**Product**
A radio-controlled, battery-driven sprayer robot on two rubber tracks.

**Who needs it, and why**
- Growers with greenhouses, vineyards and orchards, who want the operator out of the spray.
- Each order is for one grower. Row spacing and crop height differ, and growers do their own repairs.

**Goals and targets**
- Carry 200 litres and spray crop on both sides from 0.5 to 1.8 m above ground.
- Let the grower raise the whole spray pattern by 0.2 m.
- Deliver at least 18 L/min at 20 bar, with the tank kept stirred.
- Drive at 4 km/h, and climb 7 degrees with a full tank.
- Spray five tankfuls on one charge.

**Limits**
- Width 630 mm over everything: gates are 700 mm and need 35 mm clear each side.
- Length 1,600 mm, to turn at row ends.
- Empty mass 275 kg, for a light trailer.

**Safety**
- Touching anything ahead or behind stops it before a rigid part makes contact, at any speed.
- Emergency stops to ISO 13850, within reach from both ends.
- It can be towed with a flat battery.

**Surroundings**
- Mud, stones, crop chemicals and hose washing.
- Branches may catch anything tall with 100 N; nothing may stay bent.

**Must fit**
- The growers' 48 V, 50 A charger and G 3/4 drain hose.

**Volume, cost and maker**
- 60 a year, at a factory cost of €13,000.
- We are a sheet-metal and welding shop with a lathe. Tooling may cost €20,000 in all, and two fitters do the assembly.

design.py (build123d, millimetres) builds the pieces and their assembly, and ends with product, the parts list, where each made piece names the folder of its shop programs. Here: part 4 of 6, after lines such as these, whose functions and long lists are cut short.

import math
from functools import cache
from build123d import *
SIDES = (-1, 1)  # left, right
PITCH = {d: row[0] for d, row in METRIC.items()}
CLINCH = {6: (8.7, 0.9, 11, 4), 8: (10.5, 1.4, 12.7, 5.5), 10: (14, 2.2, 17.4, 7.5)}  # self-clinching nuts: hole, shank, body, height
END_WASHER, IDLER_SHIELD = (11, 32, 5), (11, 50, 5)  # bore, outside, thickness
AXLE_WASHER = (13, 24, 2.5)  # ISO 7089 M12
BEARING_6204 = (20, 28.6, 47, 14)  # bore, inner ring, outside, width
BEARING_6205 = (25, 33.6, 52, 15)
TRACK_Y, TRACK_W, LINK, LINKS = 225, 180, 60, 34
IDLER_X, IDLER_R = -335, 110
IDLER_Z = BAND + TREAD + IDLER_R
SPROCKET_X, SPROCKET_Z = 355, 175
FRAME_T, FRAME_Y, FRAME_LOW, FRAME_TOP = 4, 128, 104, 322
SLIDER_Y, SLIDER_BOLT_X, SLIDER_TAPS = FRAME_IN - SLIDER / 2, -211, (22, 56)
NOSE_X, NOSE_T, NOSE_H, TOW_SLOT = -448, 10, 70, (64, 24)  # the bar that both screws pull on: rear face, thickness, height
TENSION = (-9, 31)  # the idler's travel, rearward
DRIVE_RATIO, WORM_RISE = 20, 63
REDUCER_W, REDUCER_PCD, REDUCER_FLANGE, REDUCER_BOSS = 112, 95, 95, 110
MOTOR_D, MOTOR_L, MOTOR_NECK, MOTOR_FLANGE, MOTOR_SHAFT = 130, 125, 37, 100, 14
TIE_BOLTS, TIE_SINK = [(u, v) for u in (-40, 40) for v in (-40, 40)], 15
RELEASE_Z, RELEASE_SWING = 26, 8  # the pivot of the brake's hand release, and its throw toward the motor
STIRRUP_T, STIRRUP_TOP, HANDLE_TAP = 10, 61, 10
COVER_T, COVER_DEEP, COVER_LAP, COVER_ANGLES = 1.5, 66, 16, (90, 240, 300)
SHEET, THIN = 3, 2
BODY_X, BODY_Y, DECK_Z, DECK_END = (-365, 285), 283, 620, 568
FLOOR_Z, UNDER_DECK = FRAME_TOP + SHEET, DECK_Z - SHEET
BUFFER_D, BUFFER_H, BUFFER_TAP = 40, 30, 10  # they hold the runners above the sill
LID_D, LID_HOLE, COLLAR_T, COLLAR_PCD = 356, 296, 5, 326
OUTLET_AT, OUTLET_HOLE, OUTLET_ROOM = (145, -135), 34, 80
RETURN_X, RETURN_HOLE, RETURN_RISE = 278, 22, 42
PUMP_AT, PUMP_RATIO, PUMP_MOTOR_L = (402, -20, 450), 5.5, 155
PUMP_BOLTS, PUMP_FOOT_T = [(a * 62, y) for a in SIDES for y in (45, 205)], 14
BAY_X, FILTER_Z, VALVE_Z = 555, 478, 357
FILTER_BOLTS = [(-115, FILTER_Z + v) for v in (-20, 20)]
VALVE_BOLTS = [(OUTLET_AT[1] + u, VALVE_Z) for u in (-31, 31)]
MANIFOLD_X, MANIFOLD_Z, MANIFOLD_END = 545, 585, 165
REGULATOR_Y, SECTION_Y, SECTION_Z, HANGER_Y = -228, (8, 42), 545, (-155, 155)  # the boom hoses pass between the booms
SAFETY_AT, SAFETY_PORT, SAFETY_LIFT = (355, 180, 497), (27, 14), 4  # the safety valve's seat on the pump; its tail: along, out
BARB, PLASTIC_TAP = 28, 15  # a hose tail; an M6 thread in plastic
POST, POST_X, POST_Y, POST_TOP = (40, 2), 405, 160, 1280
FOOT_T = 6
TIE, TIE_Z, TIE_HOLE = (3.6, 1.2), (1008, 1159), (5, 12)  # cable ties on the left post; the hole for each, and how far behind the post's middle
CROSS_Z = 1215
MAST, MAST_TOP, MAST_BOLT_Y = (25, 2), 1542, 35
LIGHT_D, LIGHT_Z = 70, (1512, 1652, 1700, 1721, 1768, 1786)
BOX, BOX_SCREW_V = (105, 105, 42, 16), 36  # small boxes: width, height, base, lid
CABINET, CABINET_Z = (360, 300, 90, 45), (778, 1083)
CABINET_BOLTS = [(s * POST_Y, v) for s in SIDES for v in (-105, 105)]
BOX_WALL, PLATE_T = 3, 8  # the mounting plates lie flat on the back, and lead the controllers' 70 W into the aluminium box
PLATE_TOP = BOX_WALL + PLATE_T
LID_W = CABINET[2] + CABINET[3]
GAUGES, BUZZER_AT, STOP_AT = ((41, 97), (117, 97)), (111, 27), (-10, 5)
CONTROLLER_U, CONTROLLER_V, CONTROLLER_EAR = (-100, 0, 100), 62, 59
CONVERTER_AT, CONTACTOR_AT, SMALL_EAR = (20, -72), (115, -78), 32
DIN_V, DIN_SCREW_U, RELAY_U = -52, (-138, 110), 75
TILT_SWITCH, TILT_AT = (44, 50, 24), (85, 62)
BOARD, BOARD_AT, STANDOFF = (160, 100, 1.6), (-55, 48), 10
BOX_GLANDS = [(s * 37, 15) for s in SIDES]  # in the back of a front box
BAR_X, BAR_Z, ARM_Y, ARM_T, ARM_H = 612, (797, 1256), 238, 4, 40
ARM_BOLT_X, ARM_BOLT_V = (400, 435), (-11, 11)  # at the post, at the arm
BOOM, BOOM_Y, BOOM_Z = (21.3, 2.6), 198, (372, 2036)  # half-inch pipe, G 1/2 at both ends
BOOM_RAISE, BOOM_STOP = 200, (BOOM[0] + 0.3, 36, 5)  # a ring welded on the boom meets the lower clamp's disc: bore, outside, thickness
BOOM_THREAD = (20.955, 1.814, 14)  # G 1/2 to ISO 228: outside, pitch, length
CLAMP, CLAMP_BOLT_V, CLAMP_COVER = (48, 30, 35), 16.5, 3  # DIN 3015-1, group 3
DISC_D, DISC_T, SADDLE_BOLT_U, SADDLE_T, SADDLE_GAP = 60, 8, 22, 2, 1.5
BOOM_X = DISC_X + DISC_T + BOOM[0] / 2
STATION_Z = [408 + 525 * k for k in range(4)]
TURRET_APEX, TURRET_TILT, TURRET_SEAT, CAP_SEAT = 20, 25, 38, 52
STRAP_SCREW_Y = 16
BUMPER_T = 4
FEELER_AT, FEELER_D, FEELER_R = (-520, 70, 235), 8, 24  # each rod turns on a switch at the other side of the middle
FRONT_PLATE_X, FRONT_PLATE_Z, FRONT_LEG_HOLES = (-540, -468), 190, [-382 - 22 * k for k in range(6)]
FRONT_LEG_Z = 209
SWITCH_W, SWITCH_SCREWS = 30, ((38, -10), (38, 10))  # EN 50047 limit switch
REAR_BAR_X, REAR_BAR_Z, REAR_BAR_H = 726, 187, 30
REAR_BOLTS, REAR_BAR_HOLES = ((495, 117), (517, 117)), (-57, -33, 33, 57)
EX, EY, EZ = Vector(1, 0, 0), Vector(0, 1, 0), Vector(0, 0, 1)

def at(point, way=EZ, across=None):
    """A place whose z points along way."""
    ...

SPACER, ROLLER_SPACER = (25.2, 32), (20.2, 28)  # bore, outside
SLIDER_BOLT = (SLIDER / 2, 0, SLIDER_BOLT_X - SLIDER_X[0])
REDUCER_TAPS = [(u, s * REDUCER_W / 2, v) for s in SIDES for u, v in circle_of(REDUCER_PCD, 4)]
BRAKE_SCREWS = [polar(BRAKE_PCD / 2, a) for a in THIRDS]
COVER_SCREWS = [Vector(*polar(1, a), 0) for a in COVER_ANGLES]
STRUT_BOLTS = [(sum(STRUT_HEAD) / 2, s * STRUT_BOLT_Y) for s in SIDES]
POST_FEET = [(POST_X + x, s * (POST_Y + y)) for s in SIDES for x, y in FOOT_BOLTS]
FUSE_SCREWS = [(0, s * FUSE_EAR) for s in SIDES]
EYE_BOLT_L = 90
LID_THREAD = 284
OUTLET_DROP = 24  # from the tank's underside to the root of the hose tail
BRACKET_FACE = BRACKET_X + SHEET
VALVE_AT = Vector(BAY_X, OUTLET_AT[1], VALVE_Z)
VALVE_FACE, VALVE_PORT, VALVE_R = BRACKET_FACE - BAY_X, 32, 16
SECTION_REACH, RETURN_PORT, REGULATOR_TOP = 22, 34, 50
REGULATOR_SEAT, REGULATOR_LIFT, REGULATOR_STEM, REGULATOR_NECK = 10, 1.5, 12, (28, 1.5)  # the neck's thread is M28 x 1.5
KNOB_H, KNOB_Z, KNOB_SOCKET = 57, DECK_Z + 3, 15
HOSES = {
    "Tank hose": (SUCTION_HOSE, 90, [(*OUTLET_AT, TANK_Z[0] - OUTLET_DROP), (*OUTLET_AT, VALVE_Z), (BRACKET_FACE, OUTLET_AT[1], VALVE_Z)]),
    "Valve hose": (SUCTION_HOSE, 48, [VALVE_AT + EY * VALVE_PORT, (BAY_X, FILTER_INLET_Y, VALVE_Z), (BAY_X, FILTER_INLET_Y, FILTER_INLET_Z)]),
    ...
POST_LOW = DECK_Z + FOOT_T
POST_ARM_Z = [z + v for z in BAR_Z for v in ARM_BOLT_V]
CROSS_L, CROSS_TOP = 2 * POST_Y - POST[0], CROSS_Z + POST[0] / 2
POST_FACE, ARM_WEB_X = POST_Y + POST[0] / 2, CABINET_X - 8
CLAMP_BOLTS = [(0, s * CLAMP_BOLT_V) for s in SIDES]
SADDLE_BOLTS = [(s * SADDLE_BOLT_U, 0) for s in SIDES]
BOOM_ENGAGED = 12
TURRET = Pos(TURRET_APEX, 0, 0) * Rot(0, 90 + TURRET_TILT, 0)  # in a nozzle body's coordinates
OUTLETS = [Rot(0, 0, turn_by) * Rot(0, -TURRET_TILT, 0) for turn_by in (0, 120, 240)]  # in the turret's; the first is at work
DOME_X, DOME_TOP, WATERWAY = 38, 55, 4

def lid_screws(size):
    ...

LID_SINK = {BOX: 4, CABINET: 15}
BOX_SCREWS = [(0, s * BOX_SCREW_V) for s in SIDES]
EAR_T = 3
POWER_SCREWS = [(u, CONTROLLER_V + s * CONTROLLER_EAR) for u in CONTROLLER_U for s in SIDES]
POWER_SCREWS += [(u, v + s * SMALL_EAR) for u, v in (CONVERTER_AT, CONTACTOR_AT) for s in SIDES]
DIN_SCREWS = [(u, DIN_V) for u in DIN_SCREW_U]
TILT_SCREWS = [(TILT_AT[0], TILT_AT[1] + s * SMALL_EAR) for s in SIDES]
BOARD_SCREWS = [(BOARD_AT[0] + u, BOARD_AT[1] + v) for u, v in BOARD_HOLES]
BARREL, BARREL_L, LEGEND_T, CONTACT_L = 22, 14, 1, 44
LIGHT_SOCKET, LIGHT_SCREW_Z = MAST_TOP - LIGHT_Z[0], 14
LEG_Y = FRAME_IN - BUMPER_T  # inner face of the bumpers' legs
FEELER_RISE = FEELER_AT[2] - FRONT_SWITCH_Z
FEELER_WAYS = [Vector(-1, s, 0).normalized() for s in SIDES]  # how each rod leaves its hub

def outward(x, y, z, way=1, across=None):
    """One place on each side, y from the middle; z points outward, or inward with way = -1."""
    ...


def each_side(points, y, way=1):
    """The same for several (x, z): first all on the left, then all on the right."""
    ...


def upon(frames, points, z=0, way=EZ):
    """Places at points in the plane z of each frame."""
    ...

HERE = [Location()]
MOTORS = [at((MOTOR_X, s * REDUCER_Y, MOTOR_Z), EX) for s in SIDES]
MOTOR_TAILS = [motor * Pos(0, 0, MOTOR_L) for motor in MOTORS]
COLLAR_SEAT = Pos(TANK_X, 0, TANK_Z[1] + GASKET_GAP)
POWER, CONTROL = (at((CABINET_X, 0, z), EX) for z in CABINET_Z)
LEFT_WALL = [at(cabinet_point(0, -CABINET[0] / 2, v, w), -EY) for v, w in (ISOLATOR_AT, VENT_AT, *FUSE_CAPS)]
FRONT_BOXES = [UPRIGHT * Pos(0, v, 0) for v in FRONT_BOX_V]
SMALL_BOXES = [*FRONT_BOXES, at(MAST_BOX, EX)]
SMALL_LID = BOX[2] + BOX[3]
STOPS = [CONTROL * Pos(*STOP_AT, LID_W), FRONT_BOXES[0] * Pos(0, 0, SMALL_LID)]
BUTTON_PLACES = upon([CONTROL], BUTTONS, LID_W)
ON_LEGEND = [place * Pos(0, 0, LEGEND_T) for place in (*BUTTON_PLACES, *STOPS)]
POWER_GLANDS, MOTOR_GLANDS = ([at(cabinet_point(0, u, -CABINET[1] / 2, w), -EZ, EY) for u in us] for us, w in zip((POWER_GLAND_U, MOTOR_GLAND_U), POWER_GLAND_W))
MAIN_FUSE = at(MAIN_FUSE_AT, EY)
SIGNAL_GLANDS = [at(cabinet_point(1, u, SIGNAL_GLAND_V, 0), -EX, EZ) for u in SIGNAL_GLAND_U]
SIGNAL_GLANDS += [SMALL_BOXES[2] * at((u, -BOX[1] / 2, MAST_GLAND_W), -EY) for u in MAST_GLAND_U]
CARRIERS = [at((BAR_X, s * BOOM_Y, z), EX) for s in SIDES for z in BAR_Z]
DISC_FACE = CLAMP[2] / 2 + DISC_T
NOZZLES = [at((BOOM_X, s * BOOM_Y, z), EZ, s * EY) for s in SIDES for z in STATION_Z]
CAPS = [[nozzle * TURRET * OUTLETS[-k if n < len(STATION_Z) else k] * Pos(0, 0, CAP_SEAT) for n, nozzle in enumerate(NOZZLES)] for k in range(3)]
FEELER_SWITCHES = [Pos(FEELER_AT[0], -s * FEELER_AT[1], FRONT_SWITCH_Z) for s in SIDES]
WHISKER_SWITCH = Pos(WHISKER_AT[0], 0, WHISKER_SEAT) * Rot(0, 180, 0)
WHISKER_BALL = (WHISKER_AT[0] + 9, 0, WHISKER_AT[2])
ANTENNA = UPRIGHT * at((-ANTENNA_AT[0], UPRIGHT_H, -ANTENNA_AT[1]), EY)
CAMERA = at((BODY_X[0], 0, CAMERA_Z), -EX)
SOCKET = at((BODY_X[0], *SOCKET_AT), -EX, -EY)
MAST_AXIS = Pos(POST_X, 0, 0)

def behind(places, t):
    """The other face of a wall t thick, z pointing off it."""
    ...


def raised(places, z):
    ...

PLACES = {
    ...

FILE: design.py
    "Cable tie": [Pos(POST_X, -POST_Y, z) for z in TIE_Z],
    "Post foot": [at((POST_X, -POST_Y, POST_LOW), -EZ), Pos(POST_X, POST_Y, DECK_Z)],
    "Foot bolt": upon(HERE, POST_FEET, POST_LOW),
    "Foot nut": upon(HERE, POST_FEET, UNDER_DECK, -EZ),
    "Cross member": [at((POST_X, -CROSS_L / 2, CROSS_Z), EY, EZ)],
    "Mast foot": [MAST_AXIS * Pos(0, 0, CROSS_TOP)],
    "Mast": [MAST_AXIS * Pos(0, 0, CROSS_TOP + FOOT_T)],
    "Mast bolt": [Pos(POST_X, s * MAST_BOLT_Y, CROSS_TOP + FOOT_T) for s in SIDES],
    "Mast nut": [at((POST_X, s * MAST_BOLT_Y, CROSS_TOP - POST[0]), -EZ) for s in SIDES],
    "Light base": [MAST_AXIS * Pos(0, 0, LIGHT_Z[0])],
    "Light screw": [at((POST_X + MAST[0] / 2 + 20, 0, LIGHT_Z[0] + LIGHT_SCREW_Z), EX)],
    "Red lamp": [MAST_AXIS * Pos(0, 0, LIGHT_Z[1])],
    "Light ring": [MAST_AXIS * Pos(0, 0, LIGHT_Z[2])],
    "Amber lamp": [MAST_AXIS * Pos(0, 0, LIGHT_Z[3])],
    "Light cap": [MAST_AXIS * Pos(0, 0, LIGHT_Z[4])],
    "Mast clip": upon(SMALL_BOXES[2:], BOX_SCREWS),
    "Mast box": SMALL_BOXES[2:],
    "Front box": FRONT_BOXES,
    "Box gland": upon(FRONT_BOXES, BOX_GLANDS, 0, -EZ),
    "Box gland nut": upon(FRONT_BOXES, BOX_GLANDS, BOX_WALL),
    "Receiver": raised(FRONT_BOXES[1:], BOX_WALL),
    "Video sender": raised(SMALL_BOXES[2:], BOX_WALL),
    "Front box screw": upon(FRONT_BOXES[:1], BOX_SCREWS, BOX_WALL) + upon(FRONT_BOXES[1:], BOX_SCREWS, BOX_WALL + EAR_T),
    "Front box nut": upon(FRONT_BOXES, BOX_SCREWS, -SHEET, -EZ),
    "Mast box screw": upon(SMALL_BOXES[2:], BOX_SCREWS, BOX_WALL + EAR_T),
    "Stop lid": behind(raised(SMALL_BOXES[:1], SMALL_LID), 0),
    "Box lid": behind(raised(SMALL_BOXES[1:], SMALL_LID), 0),
    "Box lid screw": upon(SMALL_BOXES, lid_screws(BOX), SMALL_LID - LID_SINK[BOX]),
    "Antenna": [ANTENNA],
    "Antenna nut": behind([ANTENNA], SHEET),
    "Camera": [CAMERA],
    "Camera nut": behind([CAMERA], THIN),
    "Charge socket": [SOCKET],
    "Socket nut": behind([SOCKET], THIN),
    "Power cabinet": [POWER],
    "Control cabinet": [CONTROL],
    "Power plate": raised([POWER], BOX_WALL),
    "Control plate": raised([CONTROL], BOX_WALL),
    "Cabinet bolt": upon([POWER, CONTROL], CABINET_BOLTS, PLATE_TOP),
    "Cabinet nut": upon([POWER, CONTROL], CABINET_BOLTS, -POST[0], -EZ),
    "Power lid": behind(raised([POWER], LID_W), 0),
    "Control lid": behind(raised([CONTROL], LID_W), 0),
    "Cabinet lid screw": upon([POWER, CONTROL], lid_screws(CABINET), LID_W - LID_SINK[CABINET]),
    "Power gland": POWER_GLANDS,
    "Power gland nut": behind(POWER_GLANDS, BOX_WALL),
    "Motor gland": MOTOR_GLANDS,
    "Motor gland nut": behind(MOTOR_GLANDS, BOX_WALL),
    "Signal gland": SIGNAL_GLANDS,
    "Signal gland nut": behind(SIGNAL_GLANDS, BOX_WALL),
    "Motor controller": upon([POWER], [(u, CONTROLLER_V) for u in CONTROLLER_U], PLATE_TOP),
    "Main fuse": [MAIN_FUSE],
    "Fuse screw": upon([MAIN_FUSE], FUSE_SCREWS, EAR_T),
    "Converter": upon([POWER], [CONVERTER_AT], PLATE_TOP),
    "Contactor": upon([POWER], [CONTACTOR_AT], PLATE_TOP),
    "Unit screw": upon([POWER], POWER_SCREWS, PLATE_TOP + EAR_T) + upon([CONTROL], DIN_SCREWS, PLATE_TOP + 1)
                  + upon([CONTROL], TILT_SCREWS, PLATE_TOP + EAR_T),
    "Isolator plate": LEFT_WALL[:1],
    "Isolator body": behind(LEFT_WALL[:1], BOX_WALL),
    "Vent": LEFT_WALL[1:2],
    "Vent nut": behind(LEFT_WALL[1:2], BOX_WALL),
    "Fuse holder": LEFT_WALL[2:],
    "Fuse holder nut": behind(LEFT_WALL[2:], BOX_WALL),
    "DIN rail": upon([CONTROL], [(0, DIN_V)], PLATE_TOP),
    "Safety relay": upon([CONTROL], [(RELAY_U, DIN_V)], PLATE_TOP),
    "Tilt switch": upon([CONTROL], [TILT_AT], PLATE_TOP),
    "Standoff": upon([CONTROL], BOARD_SCREWS, PLATE_TOP),
    "Control board": upon([CONTROL], [BOARD_AT], PLATE_TOP + STANDOFF),
    "Board screw": upon([CONTROL], BOARD_SCREWS, PLATE_TOP + STANDOFF + BOARD[2]),
    "Legend plate": BUTTON_PLACES,
    "Button bezel": ON_LEGEND[:6],
    "Button contacts": behind(BUTTON_PLACES, BOX_WALL),
    "Red button": ON_LEGEND[0:6:3],
    "Green button": ON_LEGEND[1:3],
    "White button": ON_LEGEND[4:6],
    "Stop disc": STOPS[:1],
    "Stop bezel": [ON_LEGEND[6], STOPS[1]],
    "Stop contacts": behind(STOPS, BOX_WALL),
    "Gauge": upon([CONTROL], GAUGES, LID_W),
    "Gauge nut": behind(upon([CONTROL], GAUGES, LID_W), BOX_WALL),
    "Buzzer": upon([CONTROL], [BUZZER_AT], LID_W),
    "Buzzer nut": behind(upon([CONTROL], [BUZZER_AT], LID_W), BOX_WALL),
    "Arm bracket": [Pos(0, 0, z) * Rot(90 - 90 * s, 0, 0) for s in SIDES for z in BAR_Z],
    "Post bolt": each_side([(ARM_BOLT_X[0], z) for z in POST_ARM_Z], POST_FACE + SHEET),
    "Post nut": each_side([(ARM_BOLT_X[0], z) for z in POST_ARM_Z], POST_FACE - POST[0], -1),
    "Arm": [at((0, y, z), -EY) for z in BAR_Z for y in (-ARM_Y, ARM_Y + ARM_T)],
    "Boom bar": [at((BAR_X, -ARM_Y - ARM_T, z), EY) for z in BAR_Z],
    "Bar plug": [place for z in BAR_Z for place in outward(BAR_X, ARM_Y + ARM_T, z)],
    "Arm bolt": each_side([(ARM_BOLT_X[1], z) for z in POST_ARM_Z], ARM_Y + ARM_T),
    "Arm nut": each_side([(ARM_BOLT_X[1], z) for z in POST_ARM_Z], ARM_Y - SHEET, -1),
    "Clamp half": [half for carrier in CARRIERS for half in (carrier, *behind([carrier], 0))],
    "Clamp cover": behind(CARRIERS, CLAMP[2] / 2),
    "Clamp disc": raised(CARRIERS, CLAMP[2] / 2),
    "Clamp bolt": upon(CARRIERS, CLAMP_BOLTS, -CLAMP[2] / 2 - CLAMP_COVER, -EZ),
    "Saddle": raised(CARRIERS, DISC_FACE),
    "Saddle bolt": upon(CARRIERS, SADDLE_BOLTS, DISC_FACE + SADDLE_GAP + SADDLE_T),
    "Boom": [at((BOOM_X, s * BOOM_Y, BOOM_Z[0]), EZ, s * EY) for s in SIDES],
    "Boom stop": [Pos(BOOM_X, s * BOOM_Y, BAR_Z[0] - DISC_D / 2 - BOOM_RAISE - BOOM_STOP[2]) for s in SIDES],
    "Boom cap": [Pos(BOOM_X, s * BOOM_Y, BOOM_Z[1]) for s in SIDES],
    "Boom elbow": [at((BOOM_X, s * BOOM_Y, BOOM_Z[0]), EZ, -s * EY) for s in SIDES],
    "Boom gasket": [at((BOOM_X, s * BOOM_Y, z), way) for s in SIDES for z, way in zip(BOOM_Z, (-EZ, EZ))],
    "Nozzle body": NOZZLES,
    "Nozzle screw": [nozzle * at((-7, STRAP_SCREW_Y, 0), -EX) for nozzle in NOZZLES],
    "Dome button": [nozzle * Pos(DOME_X, 0, DOME_TOP) for nozzle in NOZZLES],
    "Turret": [nozzle * TURRET for nozzle in NOZZLES],
    "Red cap": CAPS[0],
    "Brown cap": CAPS[1],
    "Yellow cap": CAPS[2],
    "Front bracket": HERE,
    "Rear bumper": HERE,
    "Left strut": HERE,
    "Right strut": HERE,
    "Strut bolt": upon(HERE, STRUT_BOLTS, FRAME_TOP - SHEET, -EZ),
    "Strut nut": upon(HERE, STRUT_BOLTS, FLOOR_Z),
    "Bumper bolt": each_side([(x, FRONT_LEG_Z) for x in FRONT_LEG_HOLES[:2]], FRAME_Y) + each_side(REAR_BOLTS, FRAME_Y + SHEET),
    "Bumper nut": each_side([(x, FRONT_LEG_Z) for x in FRONT_LEG_HOLES[:2]], LEG_Y, -1) + each_side(REAR_BOLTS, LEG_Y, -1),
    "Feeler switch": FEELER_SWITCHES,
    "Feeler hub": [at(switch.position, EZ, way.cross(EZ)) for switch, way in zip(FEELER_SWITCHES, FEELER_WAYS)],
    "Left feeler": raised(FEELER_SWITCHES[:1], FEELER_RISE),
    "Right feeler": raised(FEELER_SWITCHES[1:], FEELER_RISE),
    "Feeler screw": raised(FEELER_SWITCHES, FEELER_RISE + FEELER_D / 2 + 8),
    "Switch bracket": HERE,
    "Switch bracket bolt": [at((REAR_BAR_X, y, REAR_BAR_Z), EX) for y in REAR_BAR_HOLES[1:3]],
    "Switch bracket nut": [at((REAR_BAR_X - 2 * BUMPER_T, y, REAR_BAR_Z), -EX) for y in REAR_BAR_HOLES[1:3]],
    "Whisker switch": [WHISKER_SWITCH],
    "Whisker": [at(WHISKER_BALL, EX)],
    "Switch screw": upon([*FEELER_SWITCHES, WHISKER_SWITCH], SWITCH_SCREWS, SWITCH_W),
    "Switch nut": upon([*FEELER_SWITCHES, WHISKER_SWITCH], SWITCH_SCREWS, -BUMPER_T, -EZ),
    **dict.fromkeys(HOSES, HERE),
}
for piece, mate in {
    "Roller bearing outer": "Roller bearing inner", "Idler bearing outer": "Idler bearing inner", "Drive bearing outer": "Drive bearing inner",
    "Filter cap": "Filter", "Selector lever": "Selector valve", "Isolator knob": "Isolator plate", "Terminals": "DIN rail",
    "Mushroom": "Stop bezel", "Nozzle strap": "Nozzle body", "Safety poppet": "Safety valve",
}.items():
    PLACES[piece] = PLACES[mate]
for name, washer in (("Axle", AXLE_WASHER), ("Slider", AXLE_WASHER), ("Idler", END_WASHER), ("Hub", END_WASHER)):
    PLACES[f"{name} bolt"] = raised(PLACES[f"{name} washer"], washer[2])
PLACES["Shield bolt"] = raised(PLACES["Idler shield"], IDLER_SHIELD[2])


def placed(name, piece):
    return [place * piece for place in PLACES[name]]


# ---------------------------------------------------------------- the pieces

BLUE, BLACK, ZINC, GREY = "#1c3f94 paint", "black paint", "zinc steel", "#c6c9cb plastic"
GROMMET_SOLD = "rubber grommet for a 20 mm hole, 20 x 15, {} mm panel"
PLUG_SOLD = "ribbed plug for tube 22 x 2"
MOTOR_KEY_SOLD = "parallel key 5 x 5 x 16, DIN 6885 form A"
BEARING_SOLD = "deep groove ball bearing {}-2RS C3, sealed and greased"
SEAL_SOLD = "rotary shaft seal {} x {} x 7, DIN 3760 type AS, NBR"
REDUCER_SOLD = "worm reducer size 063, 20:1, 135 N m, 200 N m peak, hollow output 25 mm, sealed"
DRIVE_MOTOR_SOLD = "brushless motor 48 V 1 kW 3000 rpm 3.2 N m with Hall sensors, IP65"
BRAKE_SOLD = "spring-applied brake 4 N m, 24 V 20 W, bore 14, with friction flange, latching hand release and its two-pole monitoring contact"
BATTERY_SOLD = "lithium iron phosphate battery 48 V 100 Ah with management board, thermistors, 250 A cut-out, plugs, and a charge port with 63 A fuse and pilot contact"
PUMP_SOLD = "three-diaphragm pump 40 L/min 40 bar 550 rpm with planetary gearbox 5.5:1 and air damper"
PUMP_MOTOR_SOLD = "brushless motor 48 V 1.8 kW 3000 rpm 5.7 N m with Hall sensors, IP65"
SAFETY_SOLD = "spring-loaded safety valve G1/2 with bonded seal, opens at 22 bar, passes 40 L/min at 24 bar, hose 12 mm"
FILTER_SOLD = "suction filter 50 mesh, hose 25 mm"
VALVE_SOLD = "three-way valve, L port, hose 25 mm"
CONTROL_UNIT_SOLD = "sprayer control unit 40 bar: regulator, pressure filter, gauge, return tee and two section valves 24 V 10 W"
SUCTION_HOSE_SOLD, PRESSURE_HOSE_SOLD = "spiral suction hose 25 x 33", "braided spray hose 12 x 18, 40 bar"
OUTLET_SOLD = "bulkhead fitting G1 with gasket and backnut, hose 25 mm"
LID_SOLD = "threaded tank lid 355 with collar and breather"
LIGHT_SOLD = "stack light 70 mm 24 V 4 W, amber, red and sounder"
BOX_SOLD = "junction box 105 x 105 x 58, IP65"
CABINET_SOLD = "enclosure 360 x 300 x 135, IP65"
POWER_CABINET_SOLD = "die-cast aluminium enclosure 360 x 300 x 135, IP65"
ANTENNA_SOLD = "whip antenna, panel mount M12"
CAMERA_SOLD = "camera 24 V 2 W, IP67, panel mount M16"
SOCKET_SOLD = "charging socket 48 V 50 A with latched cap and sealed cable entry, IP67"
POWER_GLAND_SOLD = "nylon cable gland M20 with locknut, IP68"
MOTOR_GLAND_SOLD = "nylon cable gland M25 with locknut, IP68"
BOX_GLAND_SOLD = "nylon cable gland M12 with locknut, IP68"
SIGNAL_GLAND_SOLD = "nylon cable gland M16 with locknut, IP68"
BAY_GLAND_SOLD = "nylon cable gland M16 for 5 to 10 mm cable, with sealing washer and locknut, IP68"
ISOLATOR_SOLD = "rotary battery isolator 48 V 250 A, red on yellow"
VENT_SOLD = "pressure-equalising membrane vent M20 with seal ring and locknut, IP67"
FUSE_HOLDER_SOLD = "panel fuse holder 5 x 20 with 6.3 A fuse"
BUTTON_SOLD = "industrial push button 22 mm, momentary, 2 NO, 24 V"
STOP_SOLD = "mushroom emergency stop switch for a 22 mm hole, latching, 2 NC, 24 V 6 A"
GAUGE_SOLD = "panel instrument 52 mm, 12 to 60 V (battery gauge, hour meter)"
BUZZER_SOLD = "panel buzzer 22 mm, 24 V"
CLAMP_SOLD = "pipe clamp DIN 3015-1 for 22 mm, with cover plate"
NOZZLE_SOLD = "triple nozzle holder 40 bar for half-inch pipe, with anti-drip valve and detent turret"
FEELER_SWITCH_SOLD = "limit switch with rod lever head, spring return, trips at 10 degrees, 2 NC, IP67"
WHISKER_SOLD = "limit switch with spring rod, trips at 8 degrees, 2 NC, IP67"


def made(folder, finish, material="mild steel S235", **more):
    return {"folder": folder, "material": material, "finish": finish, **more}


def sold(name, finish, material, grams, **more):
    return {"bought": name, "finish": finish, "material": material, "grams": grams, **more}


def hose_entry(name, finish, grams):
    return sold(name, finish, "rubber", grams, flexible=True)


def threaded(male, d, pitch, start, end):
    return [{"male": male, "d": d, "pitch": pitch, "from": list(start), "to": list(end)}]


def tapped_at(d, starts, way, depth):
    return [threaded(False, d, PITCH[d], start, Vector(start) + way * depth)[0] for start in starts]


def lid_taps(size):
    return tapped_at(4, [(*p, size[2]) for p in lid_screws(size)], -EZ, 14)


def barrel_thread():
    return threaded(True, BARREL, 1.5, (0, 0, 0), (0, 0, -BARREL_L))


def barrel_nut(high):
    return threaded(False, BARREL, 1.5, (0, 0, 0), (0, 0, high))


def cap_thread(male, place):
    return threaded(male, 15, 1, place.position, (place * Pos(0, 0, 10)).position)


def boom_thread(male, z, way):
    return threaded(male, *BOOM_THREAD[:2], (0, 0, z), (0, 0, z + way * (BOOM_THREAD[2] if male else BOOM_ENGAGED)))


def clinch_entry(d, grams):
    hole, sunk, _, high = CLINCH[d]
    return sold(f"self-clinching nut M{d} for a {hole} mm hole", "zinc steel", "steel", grams, threads=tapped_at(d, [(0, 0, -sunk)], EZ, sunk + high))


def bearing_entry(size, grams):
    return sold(BEARING_SOLD.format(size), "bright steel", "bearing steel 100Cr6", grams)


def seal_entry(spacer, bearing):
    return sold(SEAL_SOLD.format(spacer[1], bearing[2]), "black rubber", "rubber NBR", 13)


PIECES = {
    "Left side frame": made("left_side_frame", BLACK, "structural steel S355"),
    "Right side frame": made("right_side_frame", BLACK, "structural steel S355"),
    "Doubler": made("doubler", BLACK, "structural steel S355"),
    "Frame tube": made("frame_tube", BLACK),
    "Cross beam": made("cross_beam", BLACK),
    "Guide": made("guide", BLACK),
    "Guide tie": made("guide_tie", BLACK),
    "Nose bar": made("nose_bar", BLACK, "structural steel S355"),
    "Slider": made("slider", ZINC, threads=tapped_at(16, [(0, 0, 0)], EZ, SLIDER_TAPS[1]) + tapped_at(12, [SLIDER_BOLT], -EX, SLIDER_TAPS[0])),
    "Slider washer": {"bought": "ISO7089 M12"},
    "Slider bolt": {"bought": "ISO4017 M12x25"},
    "Tension screw": {"bought": "ISO4017 M16x80"},
    "Thrust nut": {"bought": "ISO4035 M16"},
    "Left beam": made("left_beam", BLACK),
    "Right beam": made("right_beam", BLACK),
    "Roller hub": made("roller_hub", BLACK),
    "Roller axle": made("roller_axle", ZINC, "steel C45"),
    "Roller bearing inner": bearing_entry(6204, 35),
    "Roller bearing outer": bearing_entry(6204, 75),
    "Roller seal": seal_entry(ROLLER_SPACER, BEARING_6204),
    "Long roller spacer": made("long_roller_spacer", "stainless steel", "stainless steel 304"),
    "Short roller spacer": made("short_roller_spacer", "stainless steel", "stainless steel 304"),
    "Axle washer": {"bought": "ISO7089 M12"},
    "Axle bolt": {"bought": "ISO4017 M12x25"},
    "Idler hub": made("idler_hub", BLACK),
    "Idler dish": made("idler_dish", BLACK, "steel DC01"),
    "Idler axle": made("idler_axle", ZINC, "alloy steel 42CrMo4"),
    "Idler spacer": made("idler_spacer", ZINC),
    "Idler bearing inner": bearing_entry(6205, 42),
    "Idler bearing outer": bearing_entry(6205, 88),
    "Idler seal": seal_entry(SPACER, BEARING_6205),
    "Seal spacer": made("hub_spacer", "stainless steel", "stainless steel 304"),
    "Idler shield": made("idler_shield", ZINC),
    "Shield bolt": {"bought": "ISO4017 M10x25"},
    "Idler washer": made("end_washer", ZINC),
    "Idler bolt": {"bought": "ISO4017 M10x25"},
    "Reducer case": sold(REDUCER_SOLD, "black paint", "aluminium", 3200, threads=tapped_at(6, [(REDUCER_FLANGE, u, WORM_RISE + v) for u, v in TIE_BOLTS], -EX, 12) + tapped_at(8, REDUCER_TAPS[:4], EY, 17) + tapped_at(8, REDUCER_TAPS[4:], -EY, 17)),
    "Reducer wheel": sold(REDUCER_SOLD, "bronze", "bronze", 2400),
    "Reducer worm": sold(REDUCER_SOLD, "steel", "steel", 600),
    "Drive motor": sold(DRIVE_MOTOR_SOLD, "black paint", "aluminium", 4600, threads=tapped_at(4, [(*p, MOTOR_L) for p in BRAKE_SCREWS], -EZ, 10) + [tap for way in COVER_SCREWS for tap in tapped_at(4, [way * MOTOR_D / 2 + EZ * (MOTOR_L - COVER_LAP / 2)], -way, 9)]),
    "Drive rotor": sold(DRIVE_MOTOR_SOLD, "steel", "steel", 1900),
    "Motor key": sold(MOTOR_KEY_SOLD, "bright steel", "steel C45", 3),
    "Brake key": sold(MOTOR_KEY_SOLD, "bright steel", "steel C45", 3),
    "Drive motor screw": {"bought": "ISO4762 M6x120"},
    "Brake disc": sold(BRAKE_SOLD, "dark grey paint", "aluminium", 80),
    "Brake body": sold(BRAKE_SOLD, "zinc steel", "steel", 750),
    "Brake flange": sold(BRAKE_SOLD, "zinc steel", "steel", 240),
    "Brake lever": sold(BRAKE_SOLD, "zinc steel", "steel", 50, threads=tapped_at(6, [(0, STIRRUP_TOP, RELEASE_Z)], -EY, HANDLE_TAP + 2)),
    "Brake handle": sold(BRAKE_SOLD, "blackened steel", "steel", 40, threads=threaded(True, 6, PITCH[6], (0, 0, STIRRUP_TOP), (0, 0, STIRRUP_TOP - HANDLE_TAP))),
    "Release switch": sold(BRAKE_SOLD, "black plastic", "PA6", 6),
    "Handle wiper": sold("closed-cell EPDM sponge washer 36 x 8 x 15, self-adhesive on one face", "black rubber", "foam", 2),
    "Brake screw": {"bought": "ISO4762 M4x50"},
    "Brake cover": made("brake_cover", BLACK, "steel DC01"),
    "Cover screw": {"bought": "ISO7045 M4x8"},
    "Bearing housing": made("bearing_housing", BLACK),
    "Housing bolt": {"bought": "ISO4017 M8x30"},
    "Drive shaft": made("drive_shaft", ZINC, "alloy steel 42CrMo4"),
    "Drive bearing inner": bearing_entry(6205, 42),
    "Drive bearing outer": bearing_entry(6205, 88),
    "Drive seal": seal_entry(SPACER, BEARING_6205),
    "Shaft key": sold("parallel key 8 x 7 x 40, DIN 6885 form A", "bright steel", "steel C45", 17),
    "Shaft circlip": sold("shaft circlip DIN 471 25 x 1.2, groove 23.9 x 1.3", "blackened steel", "spring steel", 2, flexible=True),
    "Hub spacer": made("hub_spacer", "stainless steel", "stainless steel 304"),
    "Sprocket hub": made("sprocket_hub", BLACK, "steel C45"),
    "Sprocket": made("sprocket", BLACK, "wear steel 450 HB"),

    "Sprocket bolt": {"bought": "ISO4017 M8x25"},
    "Hub washer": made("end_washer", ZINC),
    "Hub bolt": {"bought": "ISO4017 M10x25"},
    "Track": sold("rubber track 180 x 60 x 34, endless steel cords and forged links", "black rubber", "rubber", 14000),
    "Floor": made("floor", BLUE),
    "Deck": made("deck", BLUE),
    "Front wall": made("front_wall", BLUE),
    "Partition": made("partition", BLUE),
    "Fuse plate": made("fuse_plate", BLUE),
    "Cleat": made("cleat", BLUE),
    "Rear wall": made("rear_wall", BLUE),
    "Outrigger": made("outrigger", BLUE),
    "Outrigger nut": clinch_entry(8, 4),
    "Deck rib": made("deck_rib", BLUE),
    "Post rib": made("post_rib", BLUE),
    "Panel nut": {"bought": "CLINCH M6"},
    "Rail nut": {"bought": "CLINCH M6"},
    "Body bolt": {"bought": "ISO4017 M10x20"},
    "Body nut": clinch_entry(10, 10),
    "Side panel": made("side_panel", BLUE),
    "Panel screw": {"bought": "ISO4017 M6x12"},
    "Outrigger bolt": {"bought": "ISO4017 M8x12"},
    "Grommet": sold(GROMMET_SOLD.format(THIN), "black rubber", "rubber", 2, flexible=True),
    "Bay gland": sold(BAY_GLAND_SOLD, "black plastic", "PA6", 8, threads=threaded(True, 16, 1.5, (0, 0, 0), (0, 0, -9))),
    "Bay gland nut": sold(BAY_GLAND_SOLD, "black plastic", "PA6", 2, threads=threaded(False, 16, 1.5, (0, 0, 0), (0, 0, 5))),
    "Left gusset": made("left_gusset", BLUE),
    "Right gusset": made("right_gusset", BLUE),
    "Gusset bolt": {"bought": "ISO4017 M8x20"},
    "Gusset nut": {"bought": "ISO10511 M8"},
    "Guard strip": made("guard_strip", ZINC),
    "Guard tube": made("guard_tube", ZINC),
    "Guard plug": sold(PLUG_SOLD, "black plastic", "LDPE", 1, flexible=True),
    "Guard bolt": {"bought": "ISO4017 M8x20"},
    "Guard nut": {"bought": "ISO10511 M8"},
    "Left rail": made("left_rail", BLUE),
    "Right rail": made("right_rail", BLUE),
    "Rail screw": {"bought": "ISO4017 M6x12"},
    "Upright": made("upright", BLUE),
    "Knee rib": made("knee_rib", BLUE),
    "Upright bolt": {"bought": "ISO4017 M8x16"},
    "Upright nut": {"bought": "ISO10511 M8"},
    "Battery": sold(BATTERY_SOLD, "dark grey paint", "steel", 43000),
    "Battery plug": sold(BATTERY_SOLD, "black plastic", "PA6", 80),
    "Battery buffer": sold("rubber buffer 40 x 30, two tapped holes M8", "black rubber", "rubber", 80, threads=tapped_at(8, [(0, 0, 0)], EZ, BUFFER_TAP) + tapped_at(8, [(0, 0, BUFFER_H)], -EZ, BUFFER_TAP)),
    "Front runner": made("front_runner", ZINC),
    "Rear runner": made("rear_runner", ZINC),
    "Buffer screw": {"bought": "ISO7380 M8x12"},
    "Buffer bolt": {"bought": "ISO4017 M8x12"},
    "Slide strip": made("slide_strip", "#eceef0 plastic", "HDPE"),
    "Strip screw": {"bought": "ISO10642 M4x10"},
    "Battery bolt": {"bought": "ISO4017 M8x16"},
    "Battery nut": clinch_entry(8, 4),
    "Pump": sold(PUMP_SOLD, "black paint", "aluminium", 9500, threads=tapped_at(6, [(u, 0, v) for u, v in TIE_BOLTS], EY, 12) + tapped_at(8, [(*p, FLOOR_Z - PUMP_AT[2]) for p in PUMP_BOLTS], EZ, PUMP_FOOT_T)
                 + threaded(False, *BOOM_THREAD[:2], *[Vector(SAFETY_AT) - Vector(PUMP_AT) - EY * deep for deep in (0, BOOM_THREAD[2])])),
    "Pump crank": sold(PUMP_SOLD, "steel", "steel", 1500),
    "Pump pinion": sold(PUMP_SOLD, "steel", "steel", 120),
    "Pump motor": sold(PUMP_MOTOR_SOLD, "black paint", "aluminium", 6300),
    "Pump rotor": sold(PUMP_MOTOR_SOLD, "steel", "steel", 2700),
    "Pump key": sold(MOTOR_KEY_SOLD, "bright steel", "steel C45", 3),
    "Pump motor screw": {"bought": "ISO4762 M6x150"},
    "Safety valve": sold(SAFETY_SOLD, "brass", "brass", 260, threads=threaded(True, *BOOM_THREAD[:2], (0, 0, 0), (0, 0, -BOOM_ENGAGED))),
    "Safety poppet": sold(SAFETY_SOLD, "stainless steel", "stainless steel 316", 20),
    "Pump bolt": {"bought": "ISO4017 M8x16"},
    "Bracket nut": clinch_entry(8, 4),
    "Filter bracket": made("filter_bracket", BLUE),
    "Filter": sold(FILTER_SOLD, "black plastic", "PP", 520, threads=tapped_at(6, [(BRACKET_FACE - BAY_X, FILTER_Z - z, y) for y, z in FILTER_BOLTS], EX, PLASTIC_TAP)),
    "Filter cap": sold(FILTER_SOLD, "#f2c200 plastic", "PP", 130),
    "Selector valve": sold(VALVE_SOLD, "black plastic", "PP", 220, threads=tapped_at(6, [(VALVE_FACE, y - VALVE_AT.Y, 0) for y, _ in VALVE_BOLTS], EX, PLASTIC_TAP) + threaded(False, 26, 1.814, (0, -60, 0), (0, -46, 0))),
    "Selector lever": sold(VALVE_SOLD, "#c81e28 plastic", "PP", 50),
    "Drain nipple": sold("double nipple G3/4, brass", "brass", "brass", 100, threads=threaded(True, 26, 1.814, (0, 0, 0), (0, 0, -12))),  # its outer thread is free for the hose
    "Bracket screw": {"bought": "ISO4017 M6x16"},
    "Control unit": sold(CONTROL_UNIT_SOLD, "black plastic", "PA6", 1900, threads=tapped_at(6, [(0, y, UNDER_DECK - MANIFOLD_Z) for y in HANGER_Y], -EZ, PLASTIC_TAP) + threaded(True, *REGULATOR_NECK, (0, REGULATOR_Y, REGULATOR_TOP), (0, REGULATOR_Y, REGULATOR_TOP - 18))),
    "Regulator knob": sold(CONTROL_UNIT_SOLD, "black plastic", "PA6", 70, threads=threaded(False, *REGULATOR_NECK, (0, 0, 0), (0, 0, KNOB_SOCKET))),
    "Knob cap": sold(CONTROL_UNIT_SOLD, "#e0303a plastic", "PA6", 12),
    "Hanger screw": {"bought": "ISO4017 M6x16"},
    "Tank hose": hose_entry(SUCTION_HOSE_SOLD, "#c9c4d4 plastic", 330),
    "Valve hose": hose_entry("moulded elbow hose 25 x 33, 90 degrees", "#c9c4d4 plastic", 90),
    "Filter hose": hose_entry(SUCTION_HOSE_SOLD, "black rubber", 45),
    "Pump hose": hose_entry(PRESSURE_HOSE_SOLD, "black rubber", 55),
    "Return hose": hose_entry("braided spray hose 16 x 22, 20 bar", "#d8d6da plastic", 230),
    "Left boom hose": hose_entry(PRESSURE_HOSE_SOLD, "#1f3cb4 plastic", 110),
    "Right boom hose": hose_entry(PRESSURE_HOSE_SOLD, "#1f3cb4 plastic", 80),
    "Relief hose": hose_entry(PRESSURE_HOSE_SOLD, "#d8d6da plastic", 55),
    "Suction clip": sold("worm-drive hose clip 25-40 DIN 3017", "stainless steel", "stainless steel", 22),
    "Pressure clip": sold("worm-drive hose clip 12-22 DIN 3017", "stainless steel", "stainless steel", 15),
    "Return clip": sold("worm-drive hose clip 16-27 DIN 3017", "stainless steel", "stainless steel", 17),
    "Tank mat": made("tank_mat", "black rubber", "rubber EPDM"),
    "Tank": made("tank", "#eceef0 plastic", "HDPE"),
    "Outlet": sold(OUTLET_SOLD, "black plastic", "PP", 45, threads=threaded(True, OUTLET_HOLE - 1, 2.309, (0, 0, 0), (0, 0, -OUTLET_DROP))),
    "Outlet nut": sold(OUTLET_SOLD, "black plastic", "PP", 14, threads=threaded(False, OUTLET_HOLE - 1, 2.309, (0, 0, 0), (0, 0, 12))),
    "Return elbow": sold("bulkhead elbow M22 with gasket, hose 16 mm", "black plastic", "PP", 35, threads=threaded(True, RETURN_HOLE, 1.5, (0, 0, 0), (0, 0, -22))),
    "Agitator": sold("jet agitator on a dip pipe, M22", "black plastic", "PP", 130, threads=threaded(False, RETURN_HOLE, 1.5, (0, 0, 0), (0, 0, -18))),
    "Lid collar": sold(LID_SOLD, "#2b2e36 plastic", "PP", 330, threads=threaded(False, LID_THREAD, 8, (0, 0, COLLAR_T), (0, 0, -14))),
    "Lid gasket": made("lid_gasket", "black rubber", "rubber EPDM"),
    "Collar screw": {"bought": "ISO7045 M4x20", "material": "stainless steel 316", "finish": "stainless steel"},
    "Collar backing": made("collar_backing", "stainless steel", "stainless steel 304"),
    "Basket": sold("filling strainer basket 280 x 180", "#2b2e36 plastic", "PP", 380),
    "Lid": sold(LID_SOLD, "#3a3f4c plastic", "PP", 620, threads=threaded(True, LID_THREAD, 8, (0, 0, COLLAR_T), (0, 0, -14))),
    "Strap": made("strap", "stainless steel", "stainless steel 304"),
    "Eye bolt": sold("eye bolt DIN 444 B M8 x 90", "zinc steel", "steel", 45, threads=threaded(True, 8, PITCH[8], (0, 0, -14), (0, 0, -EYE_BOLT_L))),
    "Strap stud": sold("weld stud M8 x 20, ISO 13918 PT, stainless", "stainless steel", "stainless steel 304", 7, threads=threaded(True, 8, PITCH[8], (0, 0, 2), (0, 0, 20))),
    "Strap nut": {"bought": "ISO10511 M8"},
    "Eye lock nut": {"bought": "ISO4035 M8"},
    "Eye nut": {"bought": "ISO10511 M8"},
    "Post": made("post", ZINC),
    "Post sleeve": made("sleeve", ZINC),
    "Mast sleeve": made("sleeve", ZINC),
    "Mast grommet": sold(GROMMET_SOLD.format(POST[1]) + ", with a 50 mm sleeve", "black rubber", "rubber", 8, flexible=True),
    "Post plug": sold("ribbed plug for square tube 40 x 2", "black plastic", "LDPE", 4, flexible=True),
    "Cable tie": sold("cable tie 200 x 3.6, weatherproof", "black plastic", "PA6", 1, flexible=True),
    "Post foot": made("post_foot", ZINC),
    "Foot bolt": {"bought": "ISO4017 M8x20"},
    "Foot nut": {"bought": "ISO10511 M8"},
    "Cross member": made("cross_member", ZINC),
    "Mast foot": made("mast_foot", BLACK),
    "Mast": made("mast", BLACK),
    "Mast bolt": {"bought": "ISO4017 M6x55"},
    "Mast nut": {"bought": "ISO10511 M6"},
    "Light base": sold(LIGHT_SOLD, "#23252c plastic", "PC", 260, threads=tapped_at(6, [(MAST[0] / 2, 0, LIGHT_SCREW_Z)], EX, 20)),
    "Light screw": {"bought": "ISO4026 M6x20"},
    "Red lamp": sold(LIGHT_SOLD, "#b4142d plastic", "PC", 70),
    "Light ring": sold(LIGHT_SOLD, "#23252c plastic", "PC", 25),
    "Amber lamp": sold(LIGHT_SOLD, "#f57a12 plastic", "PC", 70),
    "Light cap": sold(LIGHT_SOLD, "#23252c plastic", "PC", 25),
    "Mast clip": sold("pipe clip 25 mm with M4 insert", "#4a6fa5 plastic", "PA6", 10, threads=tapped_at(4, [(0, 0, 0)], -EZ, 5)),
    "Mast box": sold(BOX_SOLD, GREY, "ABS", 110, threads=lid_taps(BOX)),
    "Front box": sold(BOX_SOLD, GREY, "ABS", 110, threads=lid_taps(BOX)),
    "Box gland": sold(BOX_GLAND_SOLD, "black plastic", "PA6", 4, threads=threaded(True, 12, 1.5, (0, 0, 0), (0, 0, -9))),
    "Box gland nut": sold(BOX_GLAND_SOLD, "black plastic", "PA6", 1, threads=threaded(False, 12, 1.5, (0, 0, 0), (0, 0, 5))),
    "Receiver": sold("radio control receiver 24 V with two stop contacts and two override contacts, 100 m", "black plastic", "ABS", 60),
    "Video sender": sold("video transmitter 24 V 3 W", "black plastic", "ABS", 60),
    "Front box screw": {"bought": "ISO7045 M4x16"},
    "Front box nut": {"bought": "ISO10511 M4"},
    "Mast box screw": {"bought": "ISO7045 M4x10"},
    "Stop lid": sold(BOX_SOLD, GREY, "ABS", 55),
    "Box lid": sold(BOX_SOLD, GREY, "ABS", 55),
    "Box lid screw": {"bought": "ISO7045 M4x20"},
    "Antenna": sold(ANTENNA_SOLD, "black rubber", "brass", 35, threads=threaded(True, 12, 1, (0, 0, 0), (0, 0, -12))),
    "Antenna nut": sold(ANTENNA_SOLD, "brass", "brass", 4, threads=threaded(False, 12, 1, (0, 0, 0), (0, 0, 4))),
    "Camera": sold(CAMERA_SOLD, "black paint", "aluminium", 140, threads=threaded(True, 16, 1.5, (0, 0, 0), (0, 0, -12))),
    "Camera nut": sold(CAMERA_SOLD, "zinc steel", "steel", 5, threads=threaded(False, 16, 1.5, (0, 0, 0), (0, 0, 5))),
    "Charge socket": sold(SOCKET_SOLD, "black plastic", "PA6", 130, threads=threaded(True, 30, 1.5, (0, 0, 0), (0, 0, -22))),
    "Socket nut": sold(SOCKET_SOLD, "black plastic", "PA6", 5, threads=threaded(False, 30, 1.5, (0, 0, 0), (0, 0, 6))),
    "Power cabinet": sold(POWER_CABINET_SOLD, "#c6c9cb paint", "aluminium", 2050, threads=lid_taps(CABINET)),
    "Control cabinet": sold(CABINET_SOLD, GREY, "PC", 950, threads=lid_taps(CABINET)),
    "Power plate": made("power_plate", "aluminium", "aluminium 5052-H32"),
    "Control plate": made("control_plate", "aluminium", "aluminium 5052-H32"),
    "Cabinet bolt": {"bought": "ISO4017 M6x60"},
    "Cabinet nut": {"bought": "ISO10511 M6"},
    "Power lid": sold(POWER_CABINET_SOLD, "#c6c9cb paint", "aluminium", 1400),
    "Control lid": sold(CABINET_SOLD, GREY, "PC", 610),
    "Cabinet lid screw": {"bought": "ISO7045 M4x40"},
    "Power gland": sold(POWER_GLAND_SOLD, "light grey plastic", "PA6", 13, threads=threaded(True, 20, 1.5, (0, 0, 0), (0, 0, -9))),
    "Power gland nut": sold(POWER_GLAND_SOLD, "light grey plastic", "PA6", 2, threads=threaded(False, 20, 1.5, (0, 0, 0), (0, 0, 5))),
    "Motor gland": sold(MOTOR_GLAND_SOLD, "light grey plastic", "PA6", 20, threads=threaded(True, 25, 1.5, (0, 0, 0), (0, 0, -9))),
    "Motor gland nut": sold(MOTOR_GLAND_SOLD, "light grey plastic", "PA6", 3, threads=threaded(False, 25, 1.5, (0, 0, 0), (0, 0, 5))),
    "Signal gland": sold(SIGNAL_GLAND_SOLD, "black plastic", "PA6", 8, threads=threaded(True, 16, 1.5, (0, 0, 0), (0, 0, -9))),
    "Signal gland nut": sold(SIGNAL_GLAND_SOLD, "black plastic", "PA6", 2, threads=threaded(False, 16, 1.5, (0, 0, 0), (0, 0, 5))),
    "Motor controller": sold("brushless motor controller 48 V, 50 A continuous, 100 A peak, Hall input, safe torque off and a potential-free brake contact", "aluminium", "aluminium", 750),
    "Main fuse": sold("fuse 250 A 80 V in its covered holder", "black plastic", "PA6", 190),
    "Fuse screw": {"bought": "ISO7045 M4x8"},
    "Converter": sold("DC/DC converter 48 V to 24 V 150 W", "aluminium", "aluminium", 220),
    "Contactor": sold("main contactor 48 V 250 A with precharge and mirror contact, coil 24 V", "black plastic", "PA6", 480),
    "Unit screw": {"bought": "ISO7045 M4x8"},
    "Isolator plate": sold(ISOLATOR_SOLD, "#f2c200 plastic", "PA6", 45, threads=barrel_thread()),
    "Isolator knob": sold(ISOLATOR_SOLD, "#c81e28 plastic", "PA6", 30),
    "Isolator body": sold(ISOLATOR_SOLD, "black plastic", "PA6", 240, threads=barrel_nut(12)),
    "Vent": sold(VENT_SOLD, "grey plastic", "PA6", 8, threads=threaded(True, 20, 1.5, (0, 0, 0), (0, 0, -10))),
    "Vent nut": sold(VENT_SOLD, "grey plastic", "PA6", 2, threads=threaded(False, 20, 1.5, (0, 0, 0), (0, 0, 5))),
    "Fuse holder": sold(FUSE_HOLDER_SOLD, "black plastic", "PA6", 9, threads=threaded(True, 12, 1, (0, 0, 0), (0, 0, -12))),
    "Fuse holder nut": sold(FUSE_HOLDER_SOLD, "black plastic", "PA6", 1, threads=threaded(False, 12, 1, (0, 0, 0), (0, 0, 4))),
    "DIN rail": sold("mounting rail TH 35 x 7.5, EN 60715", "zinc steel", "steel", 90),
    "Terminals": sold("row of 20 rail terminals 4 mm2, 32 A", "grey plastic", "PA6", 240),
    "Safety relay": sold("configurable safety relay 24 V, two channels, muting and feedback inputs, manual reset", "#f2c200 plastic", "PA6", 300),
    "Tilt switch": sold("two-axis tilt sensor 24 V 1 W for an upright plate, damped, warns at 6 degrees, two safety outputs open at 8 degrees", "black plastic", "PA6", 70),
    "Standoff": sold("brass pillar M3 x 10, stud at one end", "brass", "brass", 2, threads=threaded(True, 3, PITCH[3], (0, 0, 0), (0, 0, -6)) + tapped_at(3, [(0, 0, STANDOFF)], -EZ, 6)),
    "Control board": made("control_board", "#1f6b3a plastic", "FR4"),
    "Board screw": {"bought": "ISO7045 M3x6"},
    "Legend plate": sold("legend plate holder for 22 mm buttons", "black plastic", "PA6", 2),
    "Button bezel": sold(BUTTON_SOLD, "black plastic", "PA6", 12, threads=barrel_thread()),
    "Button contacts": sold(BUTTON_SOLD, "grey plastic", "PA6", 22, threads=barrel_nut(12)),
    "Red button": sold(BUTTON_SOLD, "#e0303a plastic", "PC", 3),
    "Green button": sold(BUTTON_SOLD, "#14a83c plastic", "PC", 3),
    "White button": sold(BUTTON_SOLD, "#c4cad6 plastic", "PC", 3),
    "Stop disc": sold("yellow legend disc 60 mm for emergency stops", "#f2c200 plastic", "PVC", 3),
    "Stop bezel": sold(STOP_SOLD, "black plastic", "PA6", 14, threads=barrel_thread()),
    "Mushroom": sold(STOP_SOLD, "#e0202e plastic", "PA6", 14),
    "Stop contacts": sold(STOP_SOLD, "grey plastic", "PA6", 32, threads=barrel_nut(12)),
    "Gauge": sold(GAUGE_SOLD, "black plastic", "ABS", 70, threads=threaded(True, 52, 1.5, (0, 0, 0), (0, 0, -20))),
    "Gauge nut": sold(GAUGE_SOLD, "black plastic", "ABS", 6, threads=threaded(False, 52, 1.5, (0, 0, 0), (0, 0, 8))),
    "Buzzer": sold(BUZZER_SOLD, "grey plastic", "ABS", 20, threads=barrel_thread()),
    "Buzzer nut": sold(BUZZER_SOLD, "grey plastic", "ABS", 2, threads=barrel_nut(5)),
    "Arm bracket": made("arm_bracket", BLUE, "structural steel S355"),
    "Post bolt": {"bought": "ISO4017 M6x55"},
    "Post nut": {"bought": "ISO10511 M6"},
    "Arm": made("arm", ZINC, "structural steel S355"),
    "Boom bar": made("boom_bar", ZINC),
    "Bar plug": sold(PLUG_SOLD, "black plastic", "LDPE", 1, flexible=True),
    "Arm bolt": {"bought": "ISO4017 M6x16"},
    "Arm nut": {"bought": "ISO10511 M6"},
    "Clamp half": sold(CLAMP_SOLD, "#1d5c56 plastic", "PP", 12),
    "Clamp cover": sold(CLAMP_SOLD, "zinc steel", "steel", 32),
    "Clamp disc": made("clamp_disc", BLUE),
    "Clamp bolt": {"bought": "ISO4017 M6x45"},
    "Saddle": sold("pipe saddle for half-inch pipe, two holes", "zinc steel", "steel", 55),
    "Saddle bolt": {"bought": "ISO4017 M6x12"},
    "Boom": made("boom", "stainless steel", "stainless steel 304", threads=boom_thread(True, 0, 1) + boom_thread(True, BOOM_Z[1] - BOOM_Z[0], -1)),
    "Boom stop": made("boom_stop", "stainless steel", "stainless steel 304"),
    "Boom cap": sold("end cap G1/2", "black plastic", "PA6", 8, threads=boom_thread(False, 0, -1)),
    "Boom elbow": sold("elbow hose barb with G1/2 swivel nut, hose 12 mm, brass", "brass", "brass", 75, threads=boom_thread(False, 0, 1)),
    "Boom gasket": sold("flat gasket 12 x 18.5 x 2 for G1/2, EPDM", "black rubber", "rubber EPDM", 0.4),
    "Nozzle body": sold(NOZZLE_SOLD, "black plastic", "PA6", 70, threads=tapped_at(4, [(0.5, STRAP_SCREW_Y, 0)], EX, 12.5)),
    "Nozzle strap": sold(NOZZLE_SOLD, "black plastic", "PA6", 10),
    "Nozzle screw": {"bought": "ISO7045 M4x16"},
    "Dome button": sold(NOZZLE_SOLD, "#e0303a plastic", "PA6", 1),
    "Turret": sold(NOZZLE_SOLD, "black plastic", "PA6", 20, threads=[cap_thread(True, outlet * Pos(0, 0, CAP_SEAT))[0] for outlet in OUTLETS]),
    "Red cap": sold("winged cap M15 with ceramic hollow-cone tip, European code red, 2.7 L/min at 20 bar", "#e0202e plastic", "acetal", 7, threads=cap_thread(False, Location())),
    "Brown cap": sold("winged cap M15 with ceramic hollow-cone tip, European code brown, 0.9 L/min at 20 bar", "#54302e plastic", "acetal", 7, threads=cap_thread(False, Location())),
    "Yellow cap": sold("winged cap M15 with ceramic hollow-cone tip, European code yellow, 1.4 L/min at 20 bar", "#f2c200 plastic", "acetal", 7, threads=cap_thread(False, Location())),
    "Front bracket": made("front_bracket", ZINC, "structural steel S355"),
    "Rear bumper": made("rear_bumper", ZINC, "structural steel S355"),
    "Left strut": made("left_strut", ZINC),
    "Right strut": made("right_strut", ZINC),
    "Strut bolt": {"bought": "ISO4017 M6x12"},
    "Strut nut": {"bought": "CLINCH M6"},
    "Bumper bolt": {"bought": "ISO4017 M6x20"},
    "Bumper nut": {"bought": "ISO10511 M6"},
    "Feeler switch": sold(FEELER_SWITCH_SOLD, "zinc", "zinc", 170),
    "Feeler hub": sold(FEELER_SWITCH_SOLD, "zinc steel", "steel", 45, threads=tapped_at(6, [(0, 0, FEELER_RISE + FEELER_D / 2)], EZ, 6.5)),
    "Left feeler": made("left_feeler", "stainless steel", "stainless steel 304"),
    "Right feeler": made("right_feeler", "stainless steel", "stainless steel 304"),
    "Feeler screw": {"bought": "ISO4026 M6x8"},
    "Switch bracket": made("switch_bracket", ZINC),
    "Switch bracket bolt": {"bought": "ISO4017 M6x16"},
    "Switch bracket nut": {"bought": "ISO10511 M6"},
    "Whisker switch": sold(WHISKER_SOLD, "black plastic", "PA6", 80),
    "Whisker": sold(WHISKER_SOLD, "stainless steel", "stainless steel", 10),
    "Switch screw": {"bought": "ISO7045 M4x40"},
    "Switch nut": {"bought": "ISO10511 M4"},
}


# ---------------------------------------------------------------- what moves, and what holds

SIDE_NAMES = ("left", "right")


def copies(*names, part=0, of=1):
    """The copies of each piece, or one of their equal shares: with of=2, part 0 is the left side."""
    return [f"{name}-{n + 1}" for name in names for share in [len(PLACES[name]) // of] for n in range(part * share, (part + 1) * share)]


def one(name, n=0):
    return f"{name}-{n + 1}"


def place_of(copy):
    name, n = copy.rsplit("-", 1)
    return PLACES[name][int(n) - 1]


def point(place):
    return list(place.position)


def z_of(place):
    return [round(c, 6) + 0.0 for c in Plane(place).z_dir]


def joint(name, kind, on, moves, where, axis, **more):
    return {"name": name, "type": kind, "on": on, "moves": moves, "at": list(where), "axis": list(axis), **more}


def joined(name, mate, how):
    """Joins each copy of a piece to the copy of its mate that has the same share."""
    many, few = len(PLACES[name]), len(PLACES[mate])
    return [[one(name, n * many // max(many, few)), one(mate, n * few // max(many, few)), how] for n in range(max(many, few))]


BOOM_REACH, BOOM_LIFT = (-116, 9), (-96, BOOM_RAISE)  # outward along the bars; up through the saddles
FEELER_SWING, WHISKER_SWING = 20, 15
REGULATOR_TURNS = (-360 * REGULATOR_LIFT / REGULATOR_NECK[1], 1440)  # from shut to wide open
TRACK_SPEED, PUMP_SPEED = 3000 * 6 / DRIVE_RATIO, 3000 * 6 / PUMP_RATIO  # degrees a second: 4.9 km/h, 545 rpm
SIDE_FRAMES = [one("Left side frame"), one("Right side frame")]
BODIES = {"frame": SIDE_FRAMES}
JOINTS, COUPLES, STOPS_MET, DRIVES, SLINGS = [], [], [], [], []

for k, (s, side) in enumerate(zip(SIDES, SIDE_NAMES)):
    half = {"part": k, "of": 2}
    track, idler, boom, carrier = f"{side} track", f"{side} idler", f"{side} boom", f"{side} boom carrier"
    BODIES |= {
        f"{side} sprocket": copies("Drive shaft", "Drive bearing inner", "Shaft key", "Hub spacer", "Sprocket hub", "Sprocket", "Sprocket bolt",
                                   "Hub washer", "Hub bolt", "Shaft circlip", "Reducer wheel", **half),
        f"{side} rotor": copies("Drive rotor", "Reducer worm", "Motor key", "Brake key", "Brake disc", **half),
        f"{side} slider": copies("Slider", "Slider washer", "Slider bolt", "Idler axle", "Idler spacer", "Idler bearing inner", "Idler washer",
                                 "Idler bolt", "Seal spacer", "Idler shield", "Shield bolt", **half),
        f"{side} brake lever": copies("Brake lever", "Brake handle", "Handle wiper", **half),
        f"{side} tension screw": copies("Tension screw", "Thrust nut", **half),
        idler: copies("Idler hub", "Idler dish", "Idler bearing outer", "Idler seal", **half),
        carrier: copies("Clamp half", "Clamp cover", "Clamp disc", "Clamp bolt", "Saddle", "Saddle bolt", **half),
        boom: copies("Boom", "Boom stop", "Boom cap", "Boom elbow", "Boom gasket", "Nozzle body", "Nozzle strap", "Nozzle screw", "Dome button", **half) + [one("Pressure clip", 3 + 2 * k)],
        f"{side} feeler": copies("Feeler hub", "Feeler screw", **half) + [one(f"{side.title()} feeler")],
    }
    JOINTS += [
        joint(track, "hinge", "frame", f"{side} sprocket", (SPROCKET_X, s * TRACK_Y, SPROCKET_Z), -EY),
        joint(f"{side} motor", "hinge", "frame", f"{side} rotor", point(MOTORS[k]), EX),
        joint(f"{side} brake release", "hinge", "frame", f"{side} brake lever", point(MOTOR_TAILS[k] * Pos(0, 0, RELEASE_Z)), EY, range=[-RELEASE_SWING, 0],
              holds_by=[one("Brake lever", k), one("Brake body", k)]),
        # The slider's bolt is slackened from the side for this, and the screw is turned from the front
        joint(f"{side} tension", "slide", "frame", f"{side} slider", (IDLER_X, s * SLIDER_Y, IDLER_Z), EX, range=list(TENSION)),
        joint(f"{side} tension screw", "hinge", "frame", f"{side} tension screw", (NOSE_X, s * SLIDER_Y, IDLER_Z), -EX,
              range=[360 * mm / PITCH[16] for mm in TENSION]),
        joint(idler, "hinge", f"{side} slider", idler, (IDLER_X, s * TRACK_Y, IDLER_Z), -EY),
        # Both are set by hand with their clamps slackened; the boom can then be turned in its saddles too
        joint(f"{side} boom reach", "slide", "frame", carrier, point(CARRIERS[2 * k]), s * EY, range=list(BOOM_REACH),
              holds_by=[one("Clamp half", 4 * k), one("Boom bar")]),
        joint(f"{side} boom height", "slide", carrier, boom, (BOOM_X, s * BOOM_Y, BAR_Z[0]), EZ, range=list(BOOM_LIFT),
              holds_by=[one("Saddle", 2 * k), one("Boom", k)]),
        joint(f"{side} feeler", "hinge", "frame", f"{side} feeler", point(FEELER_SWITCHES[k]), EZ, range=[-FEELER_SWING, FEELER_SWING],
              holds_by=[one("Feeler hub", k), one("Feeler switch", k)]),
    ]
    COUPLES += [
        {"follows": f"{side} motor", "drive": track, "ratio": DRIVE_RATIO, "between": [one("Reducer worm", k), one("Reducer wheel", k)], "unit": True},
        {"follows": idler, "drive": track, "between": [one("Idler dish", 2 * k), one("Sprocket", k)], "belt": one("Track", k)},
        {"follows": f"{side} tension", "drive": f"{side} tension screw", "ratio": PITCH[16] / 360, "between": [one("Slider", k), one("Tension screw", k)]},
    ]
    STOPS_MET += [{"joint": f"{side} tension", "at": mm, "between": [one("Idler axle", k), SIDE_FRAMES[k]]} for mm in TENSION]
    STOPS_MET += [{"joint": f"{side} boom height", "at": mm, "between": [stop, one("Clamp disc", 2 * k)]}
                  for mm, stop in zip(BOOM_LIFT, (one("Nozzle body", len(STATION_Z) * k + 1), one("Boom stop", k)))]
    DRIVES.append({"joint": track, "by": [one("Drive motor", k), one("Drive rotor", k)], "rated": 51, "peak": 150, "speed": TRACK_SPEED, "brake": True})
    SLINGS.append([one(f"{side.title()} boom hose"), "frame", boom])  # a hose whose loop takes up the boom's travel
    for j, where in enumerate(("front", "rear")):
        roller, n = f"{side} {where} roller", 2 * k + j
        BODIES[roller] = copies("Roller hub", "Roller bearing outer", "Roller seal", part=n, of=4)
        JOINTS.append(joint(roller, "hinge", "frame", roller, point(PLACES["Roller hub"][n]), -EY))
        COUPLES.append({"follows": roller, "drive": track, "between": [one("Roller hub", n), one("Sprocket", k)], "belt": one("Track", k)})
    for j in range(len(STATION_Z)):
        turret, n = f"{side} nozzle {j + 1}", len(STATION_Z) * k + j
        BODIES[turret] = copies("Turret", "Red cap", "Brown cap", "Yellow cap", part=n, of=len(NOZZLES))
        JOINTS.append(joint(turret, "hinge", boom, turret, point(PLACES["Turret"][n]), z_of(PLACES["Turret"][n]), holds_by=[one("Turret", n), one("Nozzle body", n)]))

BODIES |= {
    "pump crank": copies("Pump crank"),
    "pump rotor": copies("Pump rotor", "Pump pinion", "Pump key"),
    "selector": copies("Selector lever"),
    "regulator": copies("Regulator knob", "Knob cap"),
    "poppet": copies("Safety poppet"),
    "whisker": copies("Whisker"),
    "lid": copies("Lid"),
}
JOINTS += [
    joint("pump", "hinge", "frame", "pump crank", PUMP_AT, EY),
    joint("pump motor", "hinge", "frame", "pump rotor", PUMP_AT, EY),
    joint("selector", "hinge", "frame", "selector", VALVE_AT, EX, holds_by=[one("Selector lever"), one("Selector valve")]),  # 0 pump, 90 shut, 180 drain
    # Of the pump's 40 L/min the eight red tips take 22 at 20 bar; the other 18 pass the regulator and stir the tank
    joint("regulator", "screw", "frame", "regulator", point(PLACES["Regulator knob"][0]), EZ, pitch=REGULATOR_NECK[1], range=list(REGULATOR_TURNS)),
    # With the regulator and the section valves shut, the safety valve passes the pump's whole flow to the tank, and keeps the pump within a fifth of its setting
    joint("safety valve", "slide", "frame", "poppet", SAFETY_AT, EY, range=[0, SAFETY_LIFT], holds_by="load"),
    # The spring rod gives way in every direction
    joint("whisker", "hinge", "frame", "whisker", WHISKER_BALL, EZ, range=[-WHISKER_SWING, WHISKER_SWING], holds_by=[one("Whisker"), one("Whisker switch")]),
    joint("lid", "screw", "frame", "lid", point(COLLAR_SEAT), EZ, pitch=8, range=[0, 900], comes_out=True),
]
STOPS_MET.append({"joint": "regulator", "at": REGULATOR_TURNS[0], "between": [one("Regulator knob"), one("Control unit")]})
STOPS_MET += [{"joint": "safety valve", "at": mm, "between": [one("Safety poppet"), one("Safety valve")]} for mm in (0, SAFETY_LIFT)]
